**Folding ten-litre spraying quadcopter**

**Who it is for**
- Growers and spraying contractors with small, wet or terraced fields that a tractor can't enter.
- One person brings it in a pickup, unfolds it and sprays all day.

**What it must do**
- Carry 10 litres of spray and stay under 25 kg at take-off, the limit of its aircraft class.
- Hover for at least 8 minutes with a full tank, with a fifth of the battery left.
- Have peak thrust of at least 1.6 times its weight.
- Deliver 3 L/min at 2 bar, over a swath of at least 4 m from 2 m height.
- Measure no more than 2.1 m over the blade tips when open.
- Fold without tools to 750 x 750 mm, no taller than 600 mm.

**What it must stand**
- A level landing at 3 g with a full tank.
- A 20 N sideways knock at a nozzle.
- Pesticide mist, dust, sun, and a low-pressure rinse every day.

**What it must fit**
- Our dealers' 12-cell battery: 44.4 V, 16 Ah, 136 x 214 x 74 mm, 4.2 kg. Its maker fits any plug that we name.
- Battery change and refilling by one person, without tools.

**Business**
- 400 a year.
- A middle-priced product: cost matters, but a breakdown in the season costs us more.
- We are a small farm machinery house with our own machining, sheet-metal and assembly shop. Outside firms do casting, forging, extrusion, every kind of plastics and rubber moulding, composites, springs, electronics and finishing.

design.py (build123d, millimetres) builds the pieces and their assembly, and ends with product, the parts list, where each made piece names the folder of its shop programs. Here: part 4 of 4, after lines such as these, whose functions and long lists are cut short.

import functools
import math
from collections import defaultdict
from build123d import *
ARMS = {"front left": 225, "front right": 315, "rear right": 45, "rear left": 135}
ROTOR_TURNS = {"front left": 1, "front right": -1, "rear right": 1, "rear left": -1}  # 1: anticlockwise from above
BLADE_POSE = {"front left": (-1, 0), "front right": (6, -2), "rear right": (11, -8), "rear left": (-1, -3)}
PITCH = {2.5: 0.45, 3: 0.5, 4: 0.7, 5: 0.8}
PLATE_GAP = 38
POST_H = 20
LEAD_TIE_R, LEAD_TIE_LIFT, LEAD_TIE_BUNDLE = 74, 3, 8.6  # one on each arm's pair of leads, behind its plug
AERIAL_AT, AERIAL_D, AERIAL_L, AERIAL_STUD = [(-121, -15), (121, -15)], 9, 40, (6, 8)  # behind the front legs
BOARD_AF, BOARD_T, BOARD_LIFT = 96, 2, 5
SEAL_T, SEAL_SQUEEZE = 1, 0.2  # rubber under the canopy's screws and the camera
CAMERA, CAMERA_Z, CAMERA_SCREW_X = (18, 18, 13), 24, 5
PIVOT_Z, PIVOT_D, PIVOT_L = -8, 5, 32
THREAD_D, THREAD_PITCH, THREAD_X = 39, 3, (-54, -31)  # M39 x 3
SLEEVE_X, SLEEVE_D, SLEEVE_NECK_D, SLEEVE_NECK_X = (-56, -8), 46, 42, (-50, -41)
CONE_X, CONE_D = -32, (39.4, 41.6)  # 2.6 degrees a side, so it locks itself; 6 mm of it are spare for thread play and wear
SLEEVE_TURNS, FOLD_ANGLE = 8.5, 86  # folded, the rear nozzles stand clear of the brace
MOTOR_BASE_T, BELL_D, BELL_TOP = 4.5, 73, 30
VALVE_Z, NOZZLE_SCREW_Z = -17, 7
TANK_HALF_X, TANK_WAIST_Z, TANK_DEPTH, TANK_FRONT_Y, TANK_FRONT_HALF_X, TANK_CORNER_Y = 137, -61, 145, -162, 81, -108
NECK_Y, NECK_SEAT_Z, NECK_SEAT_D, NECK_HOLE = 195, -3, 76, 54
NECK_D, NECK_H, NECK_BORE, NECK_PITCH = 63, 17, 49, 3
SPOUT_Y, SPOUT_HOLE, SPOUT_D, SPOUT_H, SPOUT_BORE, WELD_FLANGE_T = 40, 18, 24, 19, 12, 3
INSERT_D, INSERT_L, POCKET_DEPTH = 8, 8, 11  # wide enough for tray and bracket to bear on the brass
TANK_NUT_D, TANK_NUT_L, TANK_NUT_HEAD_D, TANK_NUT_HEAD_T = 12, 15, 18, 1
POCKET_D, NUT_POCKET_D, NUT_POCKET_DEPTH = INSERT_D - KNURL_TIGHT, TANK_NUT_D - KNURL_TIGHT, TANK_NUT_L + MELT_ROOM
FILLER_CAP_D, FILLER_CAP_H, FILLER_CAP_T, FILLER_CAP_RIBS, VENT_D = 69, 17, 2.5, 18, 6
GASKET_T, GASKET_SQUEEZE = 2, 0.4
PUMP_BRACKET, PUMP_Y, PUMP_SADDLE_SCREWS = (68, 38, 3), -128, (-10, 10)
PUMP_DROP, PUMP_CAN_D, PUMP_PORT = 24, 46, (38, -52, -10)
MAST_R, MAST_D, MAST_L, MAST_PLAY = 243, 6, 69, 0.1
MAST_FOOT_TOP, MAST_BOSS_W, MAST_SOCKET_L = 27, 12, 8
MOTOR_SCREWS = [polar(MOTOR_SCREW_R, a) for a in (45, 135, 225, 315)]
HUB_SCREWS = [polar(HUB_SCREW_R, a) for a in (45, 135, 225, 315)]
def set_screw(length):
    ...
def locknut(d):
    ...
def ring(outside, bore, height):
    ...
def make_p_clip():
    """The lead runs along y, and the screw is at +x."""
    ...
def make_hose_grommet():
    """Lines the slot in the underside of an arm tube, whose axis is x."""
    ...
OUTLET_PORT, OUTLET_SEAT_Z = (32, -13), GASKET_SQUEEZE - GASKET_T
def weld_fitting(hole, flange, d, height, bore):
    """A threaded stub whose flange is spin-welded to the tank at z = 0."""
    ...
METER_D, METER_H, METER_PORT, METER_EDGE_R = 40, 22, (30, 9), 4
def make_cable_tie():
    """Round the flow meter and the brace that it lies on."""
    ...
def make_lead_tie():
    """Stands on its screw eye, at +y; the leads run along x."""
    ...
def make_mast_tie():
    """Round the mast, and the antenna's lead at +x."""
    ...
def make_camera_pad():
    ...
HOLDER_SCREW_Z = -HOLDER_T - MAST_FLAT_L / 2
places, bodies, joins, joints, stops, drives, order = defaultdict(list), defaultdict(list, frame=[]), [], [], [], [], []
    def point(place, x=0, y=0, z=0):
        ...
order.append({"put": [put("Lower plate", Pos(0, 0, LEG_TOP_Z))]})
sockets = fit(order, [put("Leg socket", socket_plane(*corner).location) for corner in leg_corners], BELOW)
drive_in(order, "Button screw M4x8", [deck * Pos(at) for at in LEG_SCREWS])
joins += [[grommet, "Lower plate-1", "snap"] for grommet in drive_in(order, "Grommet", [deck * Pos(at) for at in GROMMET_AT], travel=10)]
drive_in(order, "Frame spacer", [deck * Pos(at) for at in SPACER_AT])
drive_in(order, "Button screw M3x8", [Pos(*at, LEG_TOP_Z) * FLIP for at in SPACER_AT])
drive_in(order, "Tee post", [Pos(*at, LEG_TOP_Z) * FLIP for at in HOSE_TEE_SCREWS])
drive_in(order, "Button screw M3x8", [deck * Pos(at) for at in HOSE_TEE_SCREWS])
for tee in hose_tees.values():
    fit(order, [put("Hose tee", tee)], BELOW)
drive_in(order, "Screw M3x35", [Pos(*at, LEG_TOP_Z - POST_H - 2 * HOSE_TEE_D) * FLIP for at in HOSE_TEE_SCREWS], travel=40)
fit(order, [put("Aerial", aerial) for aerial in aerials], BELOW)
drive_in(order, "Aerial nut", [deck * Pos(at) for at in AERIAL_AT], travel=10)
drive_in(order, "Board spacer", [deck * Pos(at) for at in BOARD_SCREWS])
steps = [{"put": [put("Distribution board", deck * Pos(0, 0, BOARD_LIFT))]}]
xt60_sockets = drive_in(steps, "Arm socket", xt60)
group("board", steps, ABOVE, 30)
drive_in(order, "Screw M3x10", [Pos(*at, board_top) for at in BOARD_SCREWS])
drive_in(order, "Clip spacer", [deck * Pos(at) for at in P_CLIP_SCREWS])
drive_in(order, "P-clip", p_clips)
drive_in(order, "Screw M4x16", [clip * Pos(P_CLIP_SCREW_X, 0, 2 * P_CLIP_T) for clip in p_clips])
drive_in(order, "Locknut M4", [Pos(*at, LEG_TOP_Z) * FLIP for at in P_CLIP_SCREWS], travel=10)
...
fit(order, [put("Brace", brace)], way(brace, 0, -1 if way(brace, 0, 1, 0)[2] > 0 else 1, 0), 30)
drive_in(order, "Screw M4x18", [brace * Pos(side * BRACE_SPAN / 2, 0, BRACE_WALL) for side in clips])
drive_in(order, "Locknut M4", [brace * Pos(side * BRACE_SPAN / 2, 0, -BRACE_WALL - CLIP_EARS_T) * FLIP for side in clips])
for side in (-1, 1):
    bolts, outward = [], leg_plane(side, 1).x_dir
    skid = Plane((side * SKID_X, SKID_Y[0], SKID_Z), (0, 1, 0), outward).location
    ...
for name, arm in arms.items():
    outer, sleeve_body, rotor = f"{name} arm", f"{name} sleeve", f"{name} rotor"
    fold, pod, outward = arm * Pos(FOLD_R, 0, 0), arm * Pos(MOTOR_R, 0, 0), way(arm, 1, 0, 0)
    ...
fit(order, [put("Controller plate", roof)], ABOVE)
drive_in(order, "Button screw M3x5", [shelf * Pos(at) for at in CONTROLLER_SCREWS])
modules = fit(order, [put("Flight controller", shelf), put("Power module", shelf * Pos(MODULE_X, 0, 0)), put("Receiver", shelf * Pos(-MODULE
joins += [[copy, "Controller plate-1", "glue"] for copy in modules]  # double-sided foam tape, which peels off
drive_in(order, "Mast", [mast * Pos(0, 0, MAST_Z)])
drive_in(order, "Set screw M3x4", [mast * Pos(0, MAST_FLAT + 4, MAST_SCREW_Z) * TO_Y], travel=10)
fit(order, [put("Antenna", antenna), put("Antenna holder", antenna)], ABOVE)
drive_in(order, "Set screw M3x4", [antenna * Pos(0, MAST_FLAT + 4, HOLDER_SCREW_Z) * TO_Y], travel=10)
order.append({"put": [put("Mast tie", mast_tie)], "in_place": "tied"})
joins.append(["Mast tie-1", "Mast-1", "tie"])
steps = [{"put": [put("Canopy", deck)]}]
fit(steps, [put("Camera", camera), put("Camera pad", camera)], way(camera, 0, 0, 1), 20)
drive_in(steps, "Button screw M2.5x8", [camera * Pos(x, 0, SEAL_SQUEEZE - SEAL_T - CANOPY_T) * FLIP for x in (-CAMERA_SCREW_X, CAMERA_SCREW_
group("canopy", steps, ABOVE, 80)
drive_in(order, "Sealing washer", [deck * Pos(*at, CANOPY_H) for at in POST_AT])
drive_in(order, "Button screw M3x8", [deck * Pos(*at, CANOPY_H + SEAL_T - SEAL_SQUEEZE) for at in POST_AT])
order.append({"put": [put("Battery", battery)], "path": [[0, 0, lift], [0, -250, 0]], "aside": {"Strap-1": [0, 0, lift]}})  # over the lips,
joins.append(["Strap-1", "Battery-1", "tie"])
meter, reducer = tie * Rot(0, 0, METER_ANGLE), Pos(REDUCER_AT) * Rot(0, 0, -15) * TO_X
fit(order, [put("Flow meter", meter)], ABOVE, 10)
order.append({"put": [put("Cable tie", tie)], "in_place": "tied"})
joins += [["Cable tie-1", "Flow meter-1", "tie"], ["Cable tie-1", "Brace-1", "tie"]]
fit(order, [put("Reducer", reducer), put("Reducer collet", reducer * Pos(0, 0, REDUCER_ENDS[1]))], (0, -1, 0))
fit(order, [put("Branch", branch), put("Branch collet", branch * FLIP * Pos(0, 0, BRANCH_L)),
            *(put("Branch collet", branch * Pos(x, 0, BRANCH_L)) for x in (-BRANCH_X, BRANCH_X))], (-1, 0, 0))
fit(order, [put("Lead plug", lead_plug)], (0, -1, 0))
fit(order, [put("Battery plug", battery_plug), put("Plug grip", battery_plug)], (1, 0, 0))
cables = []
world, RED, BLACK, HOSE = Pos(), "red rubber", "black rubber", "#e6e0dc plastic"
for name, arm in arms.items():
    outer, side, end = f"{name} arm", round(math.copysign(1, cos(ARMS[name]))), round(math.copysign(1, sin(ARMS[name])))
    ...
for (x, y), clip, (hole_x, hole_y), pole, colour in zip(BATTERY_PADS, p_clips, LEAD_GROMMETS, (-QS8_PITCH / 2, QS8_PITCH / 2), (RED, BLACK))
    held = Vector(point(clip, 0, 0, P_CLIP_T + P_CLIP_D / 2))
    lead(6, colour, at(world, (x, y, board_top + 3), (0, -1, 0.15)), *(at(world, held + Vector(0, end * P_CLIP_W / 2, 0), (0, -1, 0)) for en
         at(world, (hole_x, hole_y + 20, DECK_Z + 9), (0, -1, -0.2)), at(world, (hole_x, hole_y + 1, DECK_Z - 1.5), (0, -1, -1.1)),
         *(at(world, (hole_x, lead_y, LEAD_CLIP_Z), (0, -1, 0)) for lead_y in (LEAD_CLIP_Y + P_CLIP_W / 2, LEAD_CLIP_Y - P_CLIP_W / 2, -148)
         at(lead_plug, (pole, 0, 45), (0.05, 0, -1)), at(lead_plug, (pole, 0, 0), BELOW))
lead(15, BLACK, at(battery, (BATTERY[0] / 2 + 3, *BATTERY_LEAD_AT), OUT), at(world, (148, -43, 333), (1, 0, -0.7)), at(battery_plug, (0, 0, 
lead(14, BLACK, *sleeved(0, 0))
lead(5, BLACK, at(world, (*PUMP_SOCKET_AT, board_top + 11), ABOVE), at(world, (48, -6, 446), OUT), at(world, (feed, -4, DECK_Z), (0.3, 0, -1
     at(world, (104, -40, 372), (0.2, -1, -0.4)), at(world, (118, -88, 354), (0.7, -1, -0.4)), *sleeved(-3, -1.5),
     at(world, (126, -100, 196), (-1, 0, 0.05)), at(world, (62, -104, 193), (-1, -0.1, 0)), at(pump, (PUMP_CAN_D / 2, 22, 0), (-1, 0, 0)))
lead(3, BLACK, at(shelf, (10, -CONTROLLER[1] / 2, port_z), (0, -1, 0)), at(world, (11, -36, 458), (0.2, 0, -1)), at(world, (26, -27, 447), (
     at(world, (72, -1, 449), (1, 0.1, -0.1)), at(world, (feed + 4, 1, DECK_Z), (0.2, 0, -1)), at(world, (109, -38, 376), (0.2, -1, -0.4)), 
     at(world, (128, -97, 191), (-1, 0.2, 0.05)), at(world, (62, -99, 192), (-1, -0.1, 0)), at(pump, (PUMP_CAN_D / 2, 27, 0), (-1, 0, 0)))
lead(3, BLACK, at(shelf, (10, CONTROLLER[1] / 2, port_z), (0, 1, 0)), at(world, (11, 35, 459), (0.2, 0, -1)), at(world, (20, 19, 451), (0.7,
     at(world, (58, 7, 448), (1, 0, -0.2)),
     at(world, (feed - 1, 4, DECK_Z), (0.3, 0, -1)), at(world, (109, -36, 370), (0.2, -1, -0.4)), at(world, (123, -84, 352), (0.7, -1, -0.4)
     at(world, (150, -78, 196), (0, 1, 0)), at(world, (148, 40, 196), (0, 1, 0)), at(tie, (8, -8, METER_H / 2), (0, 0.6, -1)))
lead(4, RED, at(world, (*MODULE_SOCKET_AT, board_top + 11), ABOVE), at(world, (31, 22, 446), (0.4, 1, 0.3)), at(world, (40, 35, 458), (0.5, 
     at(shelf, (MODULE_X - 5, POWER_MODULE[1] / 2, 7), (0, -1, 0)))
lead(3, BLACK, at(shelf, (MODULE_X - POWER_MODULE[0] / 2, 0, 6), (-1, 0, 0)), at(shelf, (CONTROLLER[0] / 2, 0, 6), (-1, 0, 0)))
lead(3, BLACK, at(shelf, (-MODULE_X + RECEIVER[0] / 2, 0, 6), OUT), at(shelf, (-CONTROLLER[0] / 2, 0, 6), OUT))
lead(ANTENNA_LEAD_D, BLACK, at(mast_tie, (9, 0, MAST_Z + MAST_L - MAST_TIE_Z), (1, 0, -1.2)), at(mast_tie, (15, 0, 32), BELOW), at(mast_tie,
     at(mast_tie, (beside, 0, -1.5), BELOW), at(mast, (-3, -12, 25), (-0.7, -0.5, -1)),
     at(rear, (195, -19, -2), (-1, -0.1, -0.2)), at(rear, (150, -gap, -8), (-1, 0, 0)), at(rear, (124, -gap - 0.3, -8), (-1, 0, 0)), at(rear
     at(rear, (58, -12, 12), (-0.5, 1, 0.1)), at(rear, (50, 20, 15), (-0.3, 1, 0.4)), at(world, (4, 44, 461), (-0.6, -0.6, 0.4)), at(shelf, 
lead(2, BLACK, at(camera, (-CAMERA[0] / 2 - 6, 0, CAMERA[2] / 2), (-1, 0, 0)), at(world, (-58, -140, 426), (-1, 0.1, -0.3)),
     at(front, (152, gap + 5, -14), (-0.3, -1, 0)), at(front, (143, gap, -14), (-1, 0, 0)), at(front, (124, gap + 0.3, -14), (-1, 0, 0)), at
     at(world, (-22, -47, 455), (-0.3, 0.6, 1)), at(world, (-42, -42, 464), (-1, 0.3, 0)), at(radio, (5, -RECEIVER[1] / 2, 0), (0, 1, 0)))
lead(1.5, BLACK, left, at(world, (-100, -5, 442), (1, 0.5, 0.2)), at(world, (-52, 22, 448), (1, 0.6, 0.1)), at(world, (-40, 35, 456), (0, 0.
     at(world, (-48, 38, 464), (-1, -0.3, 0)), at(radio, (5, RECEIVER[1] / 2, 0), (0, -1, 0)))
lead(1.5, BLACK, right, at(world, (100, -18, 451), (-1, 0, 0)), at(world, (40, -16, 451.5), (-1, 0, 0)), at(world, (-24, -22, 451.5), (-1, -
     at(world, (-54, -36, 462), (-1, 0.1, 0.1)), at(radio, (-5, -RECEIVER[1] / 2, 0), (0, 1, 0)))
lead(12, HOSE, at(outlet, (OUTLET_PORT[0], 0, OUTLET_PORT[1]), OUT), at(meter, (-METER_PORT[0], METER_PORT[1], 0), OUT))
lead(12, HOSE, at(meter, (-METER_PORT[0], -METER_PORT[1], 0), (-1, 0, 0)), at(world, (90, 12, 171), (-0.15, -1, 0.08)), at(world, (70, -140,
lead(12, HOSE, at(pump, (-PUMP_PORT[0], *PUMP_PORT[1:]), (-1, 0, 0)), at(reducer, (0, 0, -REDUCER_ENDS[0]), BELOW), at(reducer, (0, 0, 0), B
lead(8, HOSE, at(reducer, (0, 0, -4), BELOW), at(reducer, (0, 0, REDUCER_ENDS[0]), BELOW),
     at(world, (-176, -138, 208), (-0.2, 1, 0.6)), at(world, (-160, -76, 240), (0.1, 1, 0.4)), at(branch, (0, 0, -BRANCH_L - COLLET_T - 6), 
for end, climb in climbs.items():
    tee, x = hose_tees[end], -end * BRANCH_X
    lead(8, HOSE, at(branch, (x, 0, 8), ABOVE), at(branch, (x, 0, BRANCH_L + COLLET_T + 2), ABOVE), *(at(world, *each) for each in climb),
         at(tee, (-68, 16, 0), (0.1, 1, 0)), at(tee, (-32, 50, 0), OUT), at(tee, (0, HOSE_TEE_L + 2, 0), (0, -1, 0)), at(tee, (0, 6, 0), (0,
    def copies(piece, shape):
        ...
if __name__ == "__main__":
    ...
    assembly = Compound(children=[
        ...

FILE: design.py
        *copies("Set screw M3x3", set_screw(3)),  # Set screw M3x3
        *copies("Set screw M3x4", set_screw(4)),  # Set screw M3x4
        *copies("Set screw M3x5", set_screw(5)),  # Set screw M3x5
        *copies("Set screw M3x6", set_screw(6)),  # Set screw M3x6
        *copies("Set screw M3x10", set_screw(10)),  # Set screw M3x10
        *copies("Locknut M3", locknut(3)),  # Locknut M3
        *copies("Locknut M4", locknut(4)),  # Locknut M4
        *copies("Cable tie", make_cable_tie()),  # Cable tie
        *copies("Lead tie", make_lead_tie()),  # Lead tie
        *copies("Tie spacer", ring(8, 4.2, LEAD_TIE_LIFT)),  # Tie spacer
        *copies("Mast tie", make_mast_tie()),  # Mast tie
        *copies("Filler neck", weld_fitting(NECK_HOLE, 68, NECK_D, NECK_H, NECK_BORE)),  # Filler neck
        *copies("Spout", weld_fitting(SPOUT_HOLE, 34, SPOUT_D, SPOUT_H, SPOUT_BORE)),  # Spout
        *copies("Sealing washer", ring(7, 3.2, SEAL_T)),  # Sealing washer
        *copies("Camera pad", make_camera_pad()),  # Camera pad
        *copies("Hose grommet", make_hose_grommet()),  # Hose grommet
        *copies("P-clip", make_p_clip()),  # P-clip
        *copies("Clip spacer", ring(8, 4.2, BOARD_LIFT)),  # Clip spacer
    ])

    def made(folder, material, finish, **more):
        return {"folder": folder, "material": material, "finish": finish, **more}

    def bought(name, material, finish, grams, **more):
        return {"bought": name, "material": material, "finish": finish, "grams": grams, **more}

    def thread(male, d, start, end, pitch=None):
        return {"male": male, "d": d, "pitch": pitch or PITCH[d], "from": list(start), "to": list(end)}

    ALLOY, HARD_ALLOY, SHEET, DIE_CAST, NYLON = "aluminium 6061-T6", "aluminium 7075-T6", "aluminium 5052-H32", "aluminium A380", "PA6-GF30"
    ANODISED, PAINTED, PLASTIC, BLUE, YELLOW = "#1c1d20 anodised", "#1c1d20 paint", "black plastic", "#2a3fa8 plastic", "#f0a818 plastic"
    MOTOR = "brushless outrunner motor, stator 64 x 12, 180 KV, 12S, 2.4 kW peak"
    PUMP = "brushless motor 48 V 60 W with its controller and diaphragm pump head, 5 L/min, 0.35 MPa, IP67"
    NOZZLE = "spray nozzle with 6 mm push-in port, diaphragm check valve, sieve and 110 degree fan tip"
    UNION, REDUCER, BRANCH = "push-in union for 6 mm hose", "push-in reducer from 12 to 8 mm hose", "push-in Y for 8 mm hose"
    OUTLET, BATTERY_PLUG = "tank outlet M24 x 2 with strainer, washer and 12 mm elbow", "QS8-S anti-spark plug, female, 8 mm contacts, 110 A continuous, with grip"
    CAMERA_UNIT, ANTENNA = "camera 5 V 1 W on a rubber pad", "satellite antenna with compass, 5 V, on a holder for a 6 mm mast"
    STRAP = "hook-and-loop cinch strap 25 mm with a steel ring and end holes"
    stainless = {"material": "stainless steel 304", "finish": "stainless steel"}
    blackened = {"material": "stainless steel 304", "finish": "blackened steel"}
    spray = {f"{name} rotor": ROTOR_TURNS[name] * 2160 for name in ARMS} | {"pump": 2880}
    flung_out = {f"{name} blade {k}": -swung for name in ARMS for k, swung in enumerate(BLADE_POSE[name], 1)}
    folds = [joint for joint in joints if joint["name"].endswith("fold")]
    stow = {joint: value + spray.get(joint, 0) for fold in folds for joint, value in fold["after"].items()}

    product = {
        "name": "Ten-litre spraying quadcopter",
        "yearly": 400,
        "pieces": {
            "Lower plate": made("lower_plate", HARD_ALLOY, ANODISED),
            "Upper plate": made("upper_plate", HARD_ALLOY, ANODISED),
            "Controller plate": made("controller_plate", ALLOY, ANODISED),
            "Root clamp": made("root_clamp", ALLOY, ANODISED),
            "Distribution board": made("distribution_board", "FR4", "green"),
            "Canopy": made("canopy", "ASA", "#1f74d8 plastic"),
            "Arm seal": made("arm_seal", "rubber EPDM", BLACK),
            "Antenna seal": made("antenna_seal", "rubber EPDM", BLACK),
            "Camera seal": made("camera_seal", "rubber EPDM", BLACK),
            "Inner tube": made("inner_tube", ALLOY, ANODISED),
            "Outer tube": made("outer_tube", ALLOY, ANODISED),
            "Inner hinge": made("inner_hinge", ALLOY, ANODISED, threads=[thread(True, THREAD_D, (THREAD_X[0], 0, 0), (THREAD_X[1], 0, 0), THREAD_PITCH)]),
            "Outer hinge": made("outer_hinge", ALLOY, ANODISED),
            "Lock sleeve": made("lock_sleeve", ALLOY, ANODISED, threads=[thread(False, THREAD_D, (SLEEVE_X[0], 0, 0), (CONE_X, 0, 0), THREAD_PITCH)]),
            "Hinge collar": made("hinge_collar", ALLOY, ANODISED),
            "Pod": made("pod", DIE_CAST, PAINTED),
            "Pod cap": made("pod_cap", DIE_CAST, PAINTED),
            "Hub": made("hub", ALLOY, ANODISED),
            "Bridge": made("bridge", ALLOY, ANODISED),
            "Blade pin": made("blade_pin", "stainless steel 303", "stainless steel"),
            "Blade bush": made("blade_bush", "brass C360", "brass"),
            "Blade CCW": made("blade_ccw", NYLON, "#3c424c plastic"),
            "Blade CW": made("blade_cw", NYLON, "#3c424c plastic"),
            "Rod flange": made("rod_flange", ALLOY, ANODISED),
            "Drop rod": made("drop_rod", ALLOY, ANODISED),
            "Mast foot": made("mast_foot", ALLOY, ANODISED),
            "Mast": made("mast", HARD_ALLOY, ANODISED),
            "Leg socket": made("leg_socket", DIE_CAST, PAINTED),
            "Leg A": made("leg_a", ALLOY, ANODISED),
            "Leg B": made("leg_b", ALLOY, ANODISED),
            "Skid": made("skid", ALLOY, ANODISED),
            "Tee half A": made("tee_half_a", NYLON, PLASTIC),
            "Tee half B": made("tee_half_b", NYLON, PLASTIC),
            "Skid pad": made("skid_pad", "rubber EPDM", "#55585e rubber"),
            "Brace": made("brace", "aluminium 6061-T4", ANODISED),
            "Brace clip": made("brace_clip", "aluminium 6063-T6", ANODISED),
            "Tank bracket": made("tank_bracket", "aluminium 6063-T6", ANODISED),
            "Tank": made("tank", "HDPE", "#ecebe8 plastic"),
            "Gasket": made("gasket", "rubber EPDM", BLACK),
            "Battery tray": made("battery_tray", SHEET, ANODISED),
            "Battery pad": made("battery_pad", "rubber EPDM", BLACK),
            "Strap plate": made("strap_plate", SHEET, ANODISED),
            "Pump bracket": made("pump_bracket", SHEET, ANODISED),

            "Motor base": bought(MOTOR, "aluminium 7075", ANODISED, 52, threads=[thread(False, 3, (*at, 0), (*at, MOTOR_BASE_T)) for at in MOTOR_SCREWS]),
            "Motor stator": bought(MOTOR, "copper on silicon steel", "copper", 112),
            "Motor bell": bought(MOTOR, "aluminium, steel and magnets", ANODISED, 85, threads=[thread(False, 3, (*at, BELL_TOP), (*at, BELL_TOP - 5.5)) for at in HUB_SCREWS]),
            "Motor shaft": bought(MOTOR, "stainless steel 420", "stainless steel", 15),
            "Motor circlip": bought(MOTOR, "stainless steel 420", "stainless steel", 0.5),
            "Motor bearing": bought(MOTOR, "stainless steel 420", "stainless steel", 9),
            "Speed controller": bought("field-oriented speed controller 12-14S, 80 A peak, potted", "FR4", "green", 60),
            "Lamp": bought("LED arm lamp 5 V 0.5 W, potted in a clear lens", "PC", "clear", 1.2),
            "Blade screw": {"bought": "ISO7380 M4x20", **blackened},
            "Thrust washer": bought("acetal washer 8.2 x 18 x 1", "acetal (POM)", PLASTIC, 0.28),
            "Disc spring": bought("disc spring DIN 2093 C, 16 x 8.2 x 0.4, 154 N", "stainless spring steel 301", "stainless steel", 0.47, flexible=True),
            "Pivot pin": {"bought": f"ISO2338 {PIVOT_D}x{PIVOT_L}", **stainless},
            "Nozzle body": bought(NOZZLE, "acetal (POM)", PLASTIC, 14, threads=[thread(False, 3, (-13, 0, NOZZLE_SCREW_Z), (-7, 0, NOZZLE_SCREW_Z))]),
            "Valve cap": bought(NOZZLE, "acetal (POM)", PLASTIC, 6),
            "Valve plunger": bought(NOZZLE, "stainless steel 304", "stainless steel", 1),
            "Valve diaphragm": bought(NOZZLE, "rubber FKM", BLACK, 0.5),
            "Nozzle collet": bought(NOZZLE, "acetal (POM)", BLUE, 0.2),
            "Nozzle sieve": bought(NOZZLE, "PP", "white plastic", 0.5),
            "Nozzle tip": bought(NOZZLE, "acetal (POM)", "#d8322e plastic", 1.5),
            "Nozzle cap": bought(NOZZLE, "acetal (POM)", "#12a06a plastic", 5),
            "Union": bought(UNION, "acetal (POM)", PLASTIC, 4),
            "Union collet": bought(UNION, "acetal (POM)", BLUE, 0.3),
            "Reducer": bought(REDUCER, "acetal (POM)", PLASTIC, 6),
            "Reducer collet": bought(REDUCER, "acetal (POM)", BLUE, 1.5),

            "Branch": bought(BRANCH, "acetal (POM)", PLASTIC, 10),
            "Branch collet": bought(BRANCH, "acetal (POM)", BLUE, 0.4),
            "Hose tee": bought("push-in tee 6-8-6 with two mounting holes", "acetal (POM)", PLASTIC, 8),
            "Flow meter": bought("turbine flow meter 0.3 to 6 L/min, 5 V", "acetal (POM)", "white plastic", 40),
            "Cable tie": bought("cable tie 4.8 x 200, nylon, 220 N", "PA6", "white plastic", 1, flexible=True),
            "Lead tie": bought("cable tie 3.6 x 150, screw eye M4, nylon, 180 N", "PA6", PLASTIC, 0.81, flexible=True),
            "Mast tie": bought("cable tie 2.5 x 100, nylon, 80 N", "PA6", PLASTIC, 0.3, flexible=True),
            "Tank outlet": bought(OUTLET, "PP", PLASTIC, 12, threads=[thread(False, SPOUT_D, (0, 0, 0), (0, 0, 14), 2)]),
            "Outlet washer": bought(OUTLET, "rubber EPDM", BLACK, 0.5),
            "Filler neck": bought("spin-weld neck 63 x 3 for polyethylene tanks", "HDPE", "#ecebe8 plastic", 22,
                                  threads=[thread(True, NECK_D, (0, 0, WELD_FLANGE_T), (0, 0, NECK_H), NECK_PITCH)]),
            "Spout": bought("spin-weld stub M24 x 2 for polyethylene tanks", "HDPE", "#ecebe8 plastic", 8,
                            threads=[thread(True, SPOUT_D, (0, 0, WELD_FLANGE_T), (0, 0, SPOUT_H), 2)]),
            "Filler cap": bought("screw cap 63 x 3 for canisters, with a hole for a vent", "PP", PLASTIC, 17,
                                 threads=[thread(False, NECK_D, (0, 0, -GASKET_T), (0, 0, FILLER_CAP_T - FILLER_CAP_H), NECK_PITCH)]),
            "Vent": bought("umbrella vent valve for a 6 mm hole", "silicone", BLACK, 0.7),
            "Tank nut": bought(f"blind flanged insert M5 for polyethylene tanks, knurled, {TANK_NUT_D} x {TANK_NUT_L}, for a hole of {NUT_POCKET_D:g}", "brass", "brass", 13,
                               threads=[thread(False, 5, (0, 0, TANK_NUT_HEAD_T), (0, 0, 1.5 - TANK_NUT_L))]),
            "Insert": bought(f"heat-set insert M4 for polyethylene tanks, knurled, {INSERT_D} x {INSERT_L}, for a hole of {POCKET_D:g}", "brass", "brass", 2.6,
                             threads=[thread(False, 4, (0, 0, 0), (0, 0, -INSERT_L))]),
            "Pump motor": bought(PUMP, "aluminium", PAINTED, 95, threads=[thread(False, 3, (0, y, PUMP_DROP), (0, y, PUMP_DROP - 5.6)) for y in PUMP_SADDLE_SCREWS]),
            "Pump stator": bought(PUMP, "copper on silicon steel", "copper", 110),
            "Pump rotor": bought(PUMP, "stainless steel and magnets", "stainless steel", 80),
            "Pump diaphragm": bought(PUMP, "rubber EPDM", BLACK, 3),
            "Pump head": bought(PUMP, NYLON, PLASTIC, 100),
            "Pump screw": bought(PUMP, "stainless steel 304", "stainless steel", 0.5),
            "Battery": bought("lithium polymer battery 12S 44.4 V 16 Ah 15C in a hard case, with protection and thermistor", "lithium polymer cells in ABS", PLASTIC, 4200),
            "Strap": bought(STRAP, "fabric", "black fabric", 14, flexible=True),
            "Strap tab": bought(STRAP, "fabric", "black fabric", 2, flexible=True),
            "Strap ring": bought(STRAP, "stainless steel 304", "blackened steel", 4.5),
            "Arm socket": bought("XT60PW-F board socket, 60 A", "PA6", YELLOW, 4),
            "Arm plug": bought("XT60 plug, 60 A", "PA6", YELLOW, 4),
            "Lead plug": bought("QS8-S anti-spark plug, male, 8 mm contacts, 110 A continuous", "PA6", YELLOW, 20),
            "Battery plug": bought(BATTERY_PLUG, "PA6", YELLOW, 20),
            "Plug grip": bought(BATTERY_PLUG, "PA6", PLASTIC, 10),
            "Flight controller": bought("spraying flight controller 5 V 2 W, on foam tape", "aluminium", "dark grey paint", 65),
            "Power module": bought("power module 60 V to 5 V 3 A, on foam tape", "aluminium", "dark grey paint", 30),
            "Receiver": bought("radio receiver and video transmitter 2.4 GHz, 5 V 3 W, on foam tape", "aluminium", "dark grey paint", 28),
            "Sealing washer": bought("rubber sealing washer 3.2 x 7 x 1", "rubber EPDM", BLACK, 0.1),
            "Camera pad": bought(CAMERA_UNIT, "rubber EPDM", BLACK, 0.4),
            "Camera": bought(CAMERA_UNIT, "ABS", PLASTIC, 9, threads=[thread(False, 2.5, (x, 0, 0), (x, 0, 7)) for x in (-CAMERA_SCREW_X, CAMERA_SCREW_X)]),
            "Antenna": bought(ANTENNA, "ASA", "white plastic", 28),
            "Antenna holder": bought(ANTENNA, "aluminium", ANODISED, 6, threads=[thread(False, 3, (0, MAST_BOSS_W / 2, HOLDER_SCREW_Z), (0, MAST_D / 2, HOLDER_SCREW_Z))]),
            "Aerial": bought("stub aerial 2.4 GHz with an M6 x 0.75 stud and coaxial lead", "TPU on brass", PLASTIC, 6,
                             threads=[thread(True, AERIAL_STUD[0], (0, 0, 0), (0, 0, AERIAL_STUD[1]), 0.75)]),
            "Aerial nut": {"bought": "ISO4035 M6x0.75", **stainless},
            "Grommet": bought("push-in rubber grommet for a 25 mm hole, bore 19, 3 mm panel", "rubber EPDM", BLACK, 2.6),
            "Hose grommet": bought("oval rubber grommet for a 26 x 9 slot, 1.5 mm wall", "rubber EPDM", BLACK, 0.7),
            "P-clip": bought("nylon P-clip 6 mm, 10 wide, M4, black", "PA6", PLASTIC, 0.65),
            "Clip spacer": bought("aluminium round spacer M4 x 5, plain, outside 8", "aluminium", "aluminium", 0.5),
            "Tie spacer": bought("aluminium round spacer M4 x 3, plain, outside 8", "aluminium", "aluminium", 0.3),
            "Board spacer": bought("aluminium round spacer M3 x 5, plain, outside 6", "aluminium", "aluminium", 0.3),
            "Frame spacer": bought(f"aluminium round spacer M3 x {PLATE_GAP}, threaded, outside 6", "aluminium", ANODISED, 2.3, threads=[thread(False, 3, (0, 0, 0), (0, 0, PLATE_GAP))]),
            **dict.fromkeys(("Canopy post", "Tee post"), bought(f"aluminium round spacer M3 x {POST_H}, threaded, outside 6", "aluminium", ANODISED, 1.2,
                                                                threads=[thread(False, 3, (0, 0, 0), (0, 0, POST_H))])),
            # Every screw in a metal thread that has no locknut takes medium threadlocker.
            **{f"Screw {size}": {"bought": f"ISO4762 {size}", **stainless} for size in ("M3x8", "M3x10", "M3x14", "M3x30", "M3x35", "M4x16", "M4x18")},
            **{f"Screw {size}": {"bought": f"ISO4762 {size}", **blackened} for size in ("M3x12", "M3x16", "M4x12", "M4x35", "M5x40")},
            **{f"Button screw {size}": {"bought": f"ISO7380 {size}", **blackened} for size in ("M2.5x8", "M3x5", "M3x6", "M3x8", "M4x8")},
            **{f"Set screw {size}": {"bought": f"ISO4026 {size}", **blackened} for size in ("M3x3", "M3x4", "M3x5", "M3x6", "M3x10")},
            **{f"Locknut {size}": {"bought": f"ISO10511 {size}", **stainless} for size in ("M3", "M4")},
            "Countersunk screw M3x8": {"bought": "ISO10642 M3x8", **stainless},
            "Flanged screw M4x10": {"bought": "flanged button head socket screw M4 x 10, ISO 7380-2", **blackened, "grams": 1.7,
                                    "threads": [thread(True, 4, (0, 0, 0), (0, 0, -10))]},
        },
        "bodies": dict(bodies),
        "joins": joins,
        "joints": joints,
        "stops": stops,
        "drives": drives,
        "tools": [{"on": "Tank-1", "at": point(tank, 0, 60, TANK_WAIST_Z), "payload_kg": 10}],
        "balances": True,
        "cables": cables,
        "order": order,
        "carries": [{"on": ["Tank-1"], "newtons": 100}],
        "show": [{"move": spray | flung_out, "seconds": 3, "steady": True}, {"move": stow, "seconds": 1.5},
                 {"move": {fold["name"]: FOLD_ANGLE for fold in folds}, "seconds": 1.5}],
        "spec": {
            "grams": 13300,
            "volts": 44.4,
            "watts": 3800,
            "flows": [{"of": "water", "bar": 0, "in": point(cap, 0, 0, -6), "out": point(outlet, OUTLET_PORT[0] - 2, 0, OUTLET_PORT[1]), "bore": 5},
                      {"of": "water", "bar": 0, "in": point(meter, 2 - METER_PORT[0], METER_PORT[1]), "out": point(meter, 2 - METER_PORT[0], -METER_PORT[1]), "bore": 6}],
            "loads": [{"on": f"Hub-{k}", "newtons": 117, "way": [0, 0, 1]} for k in range(1, len(ARMS) + 1)],
        },
    }
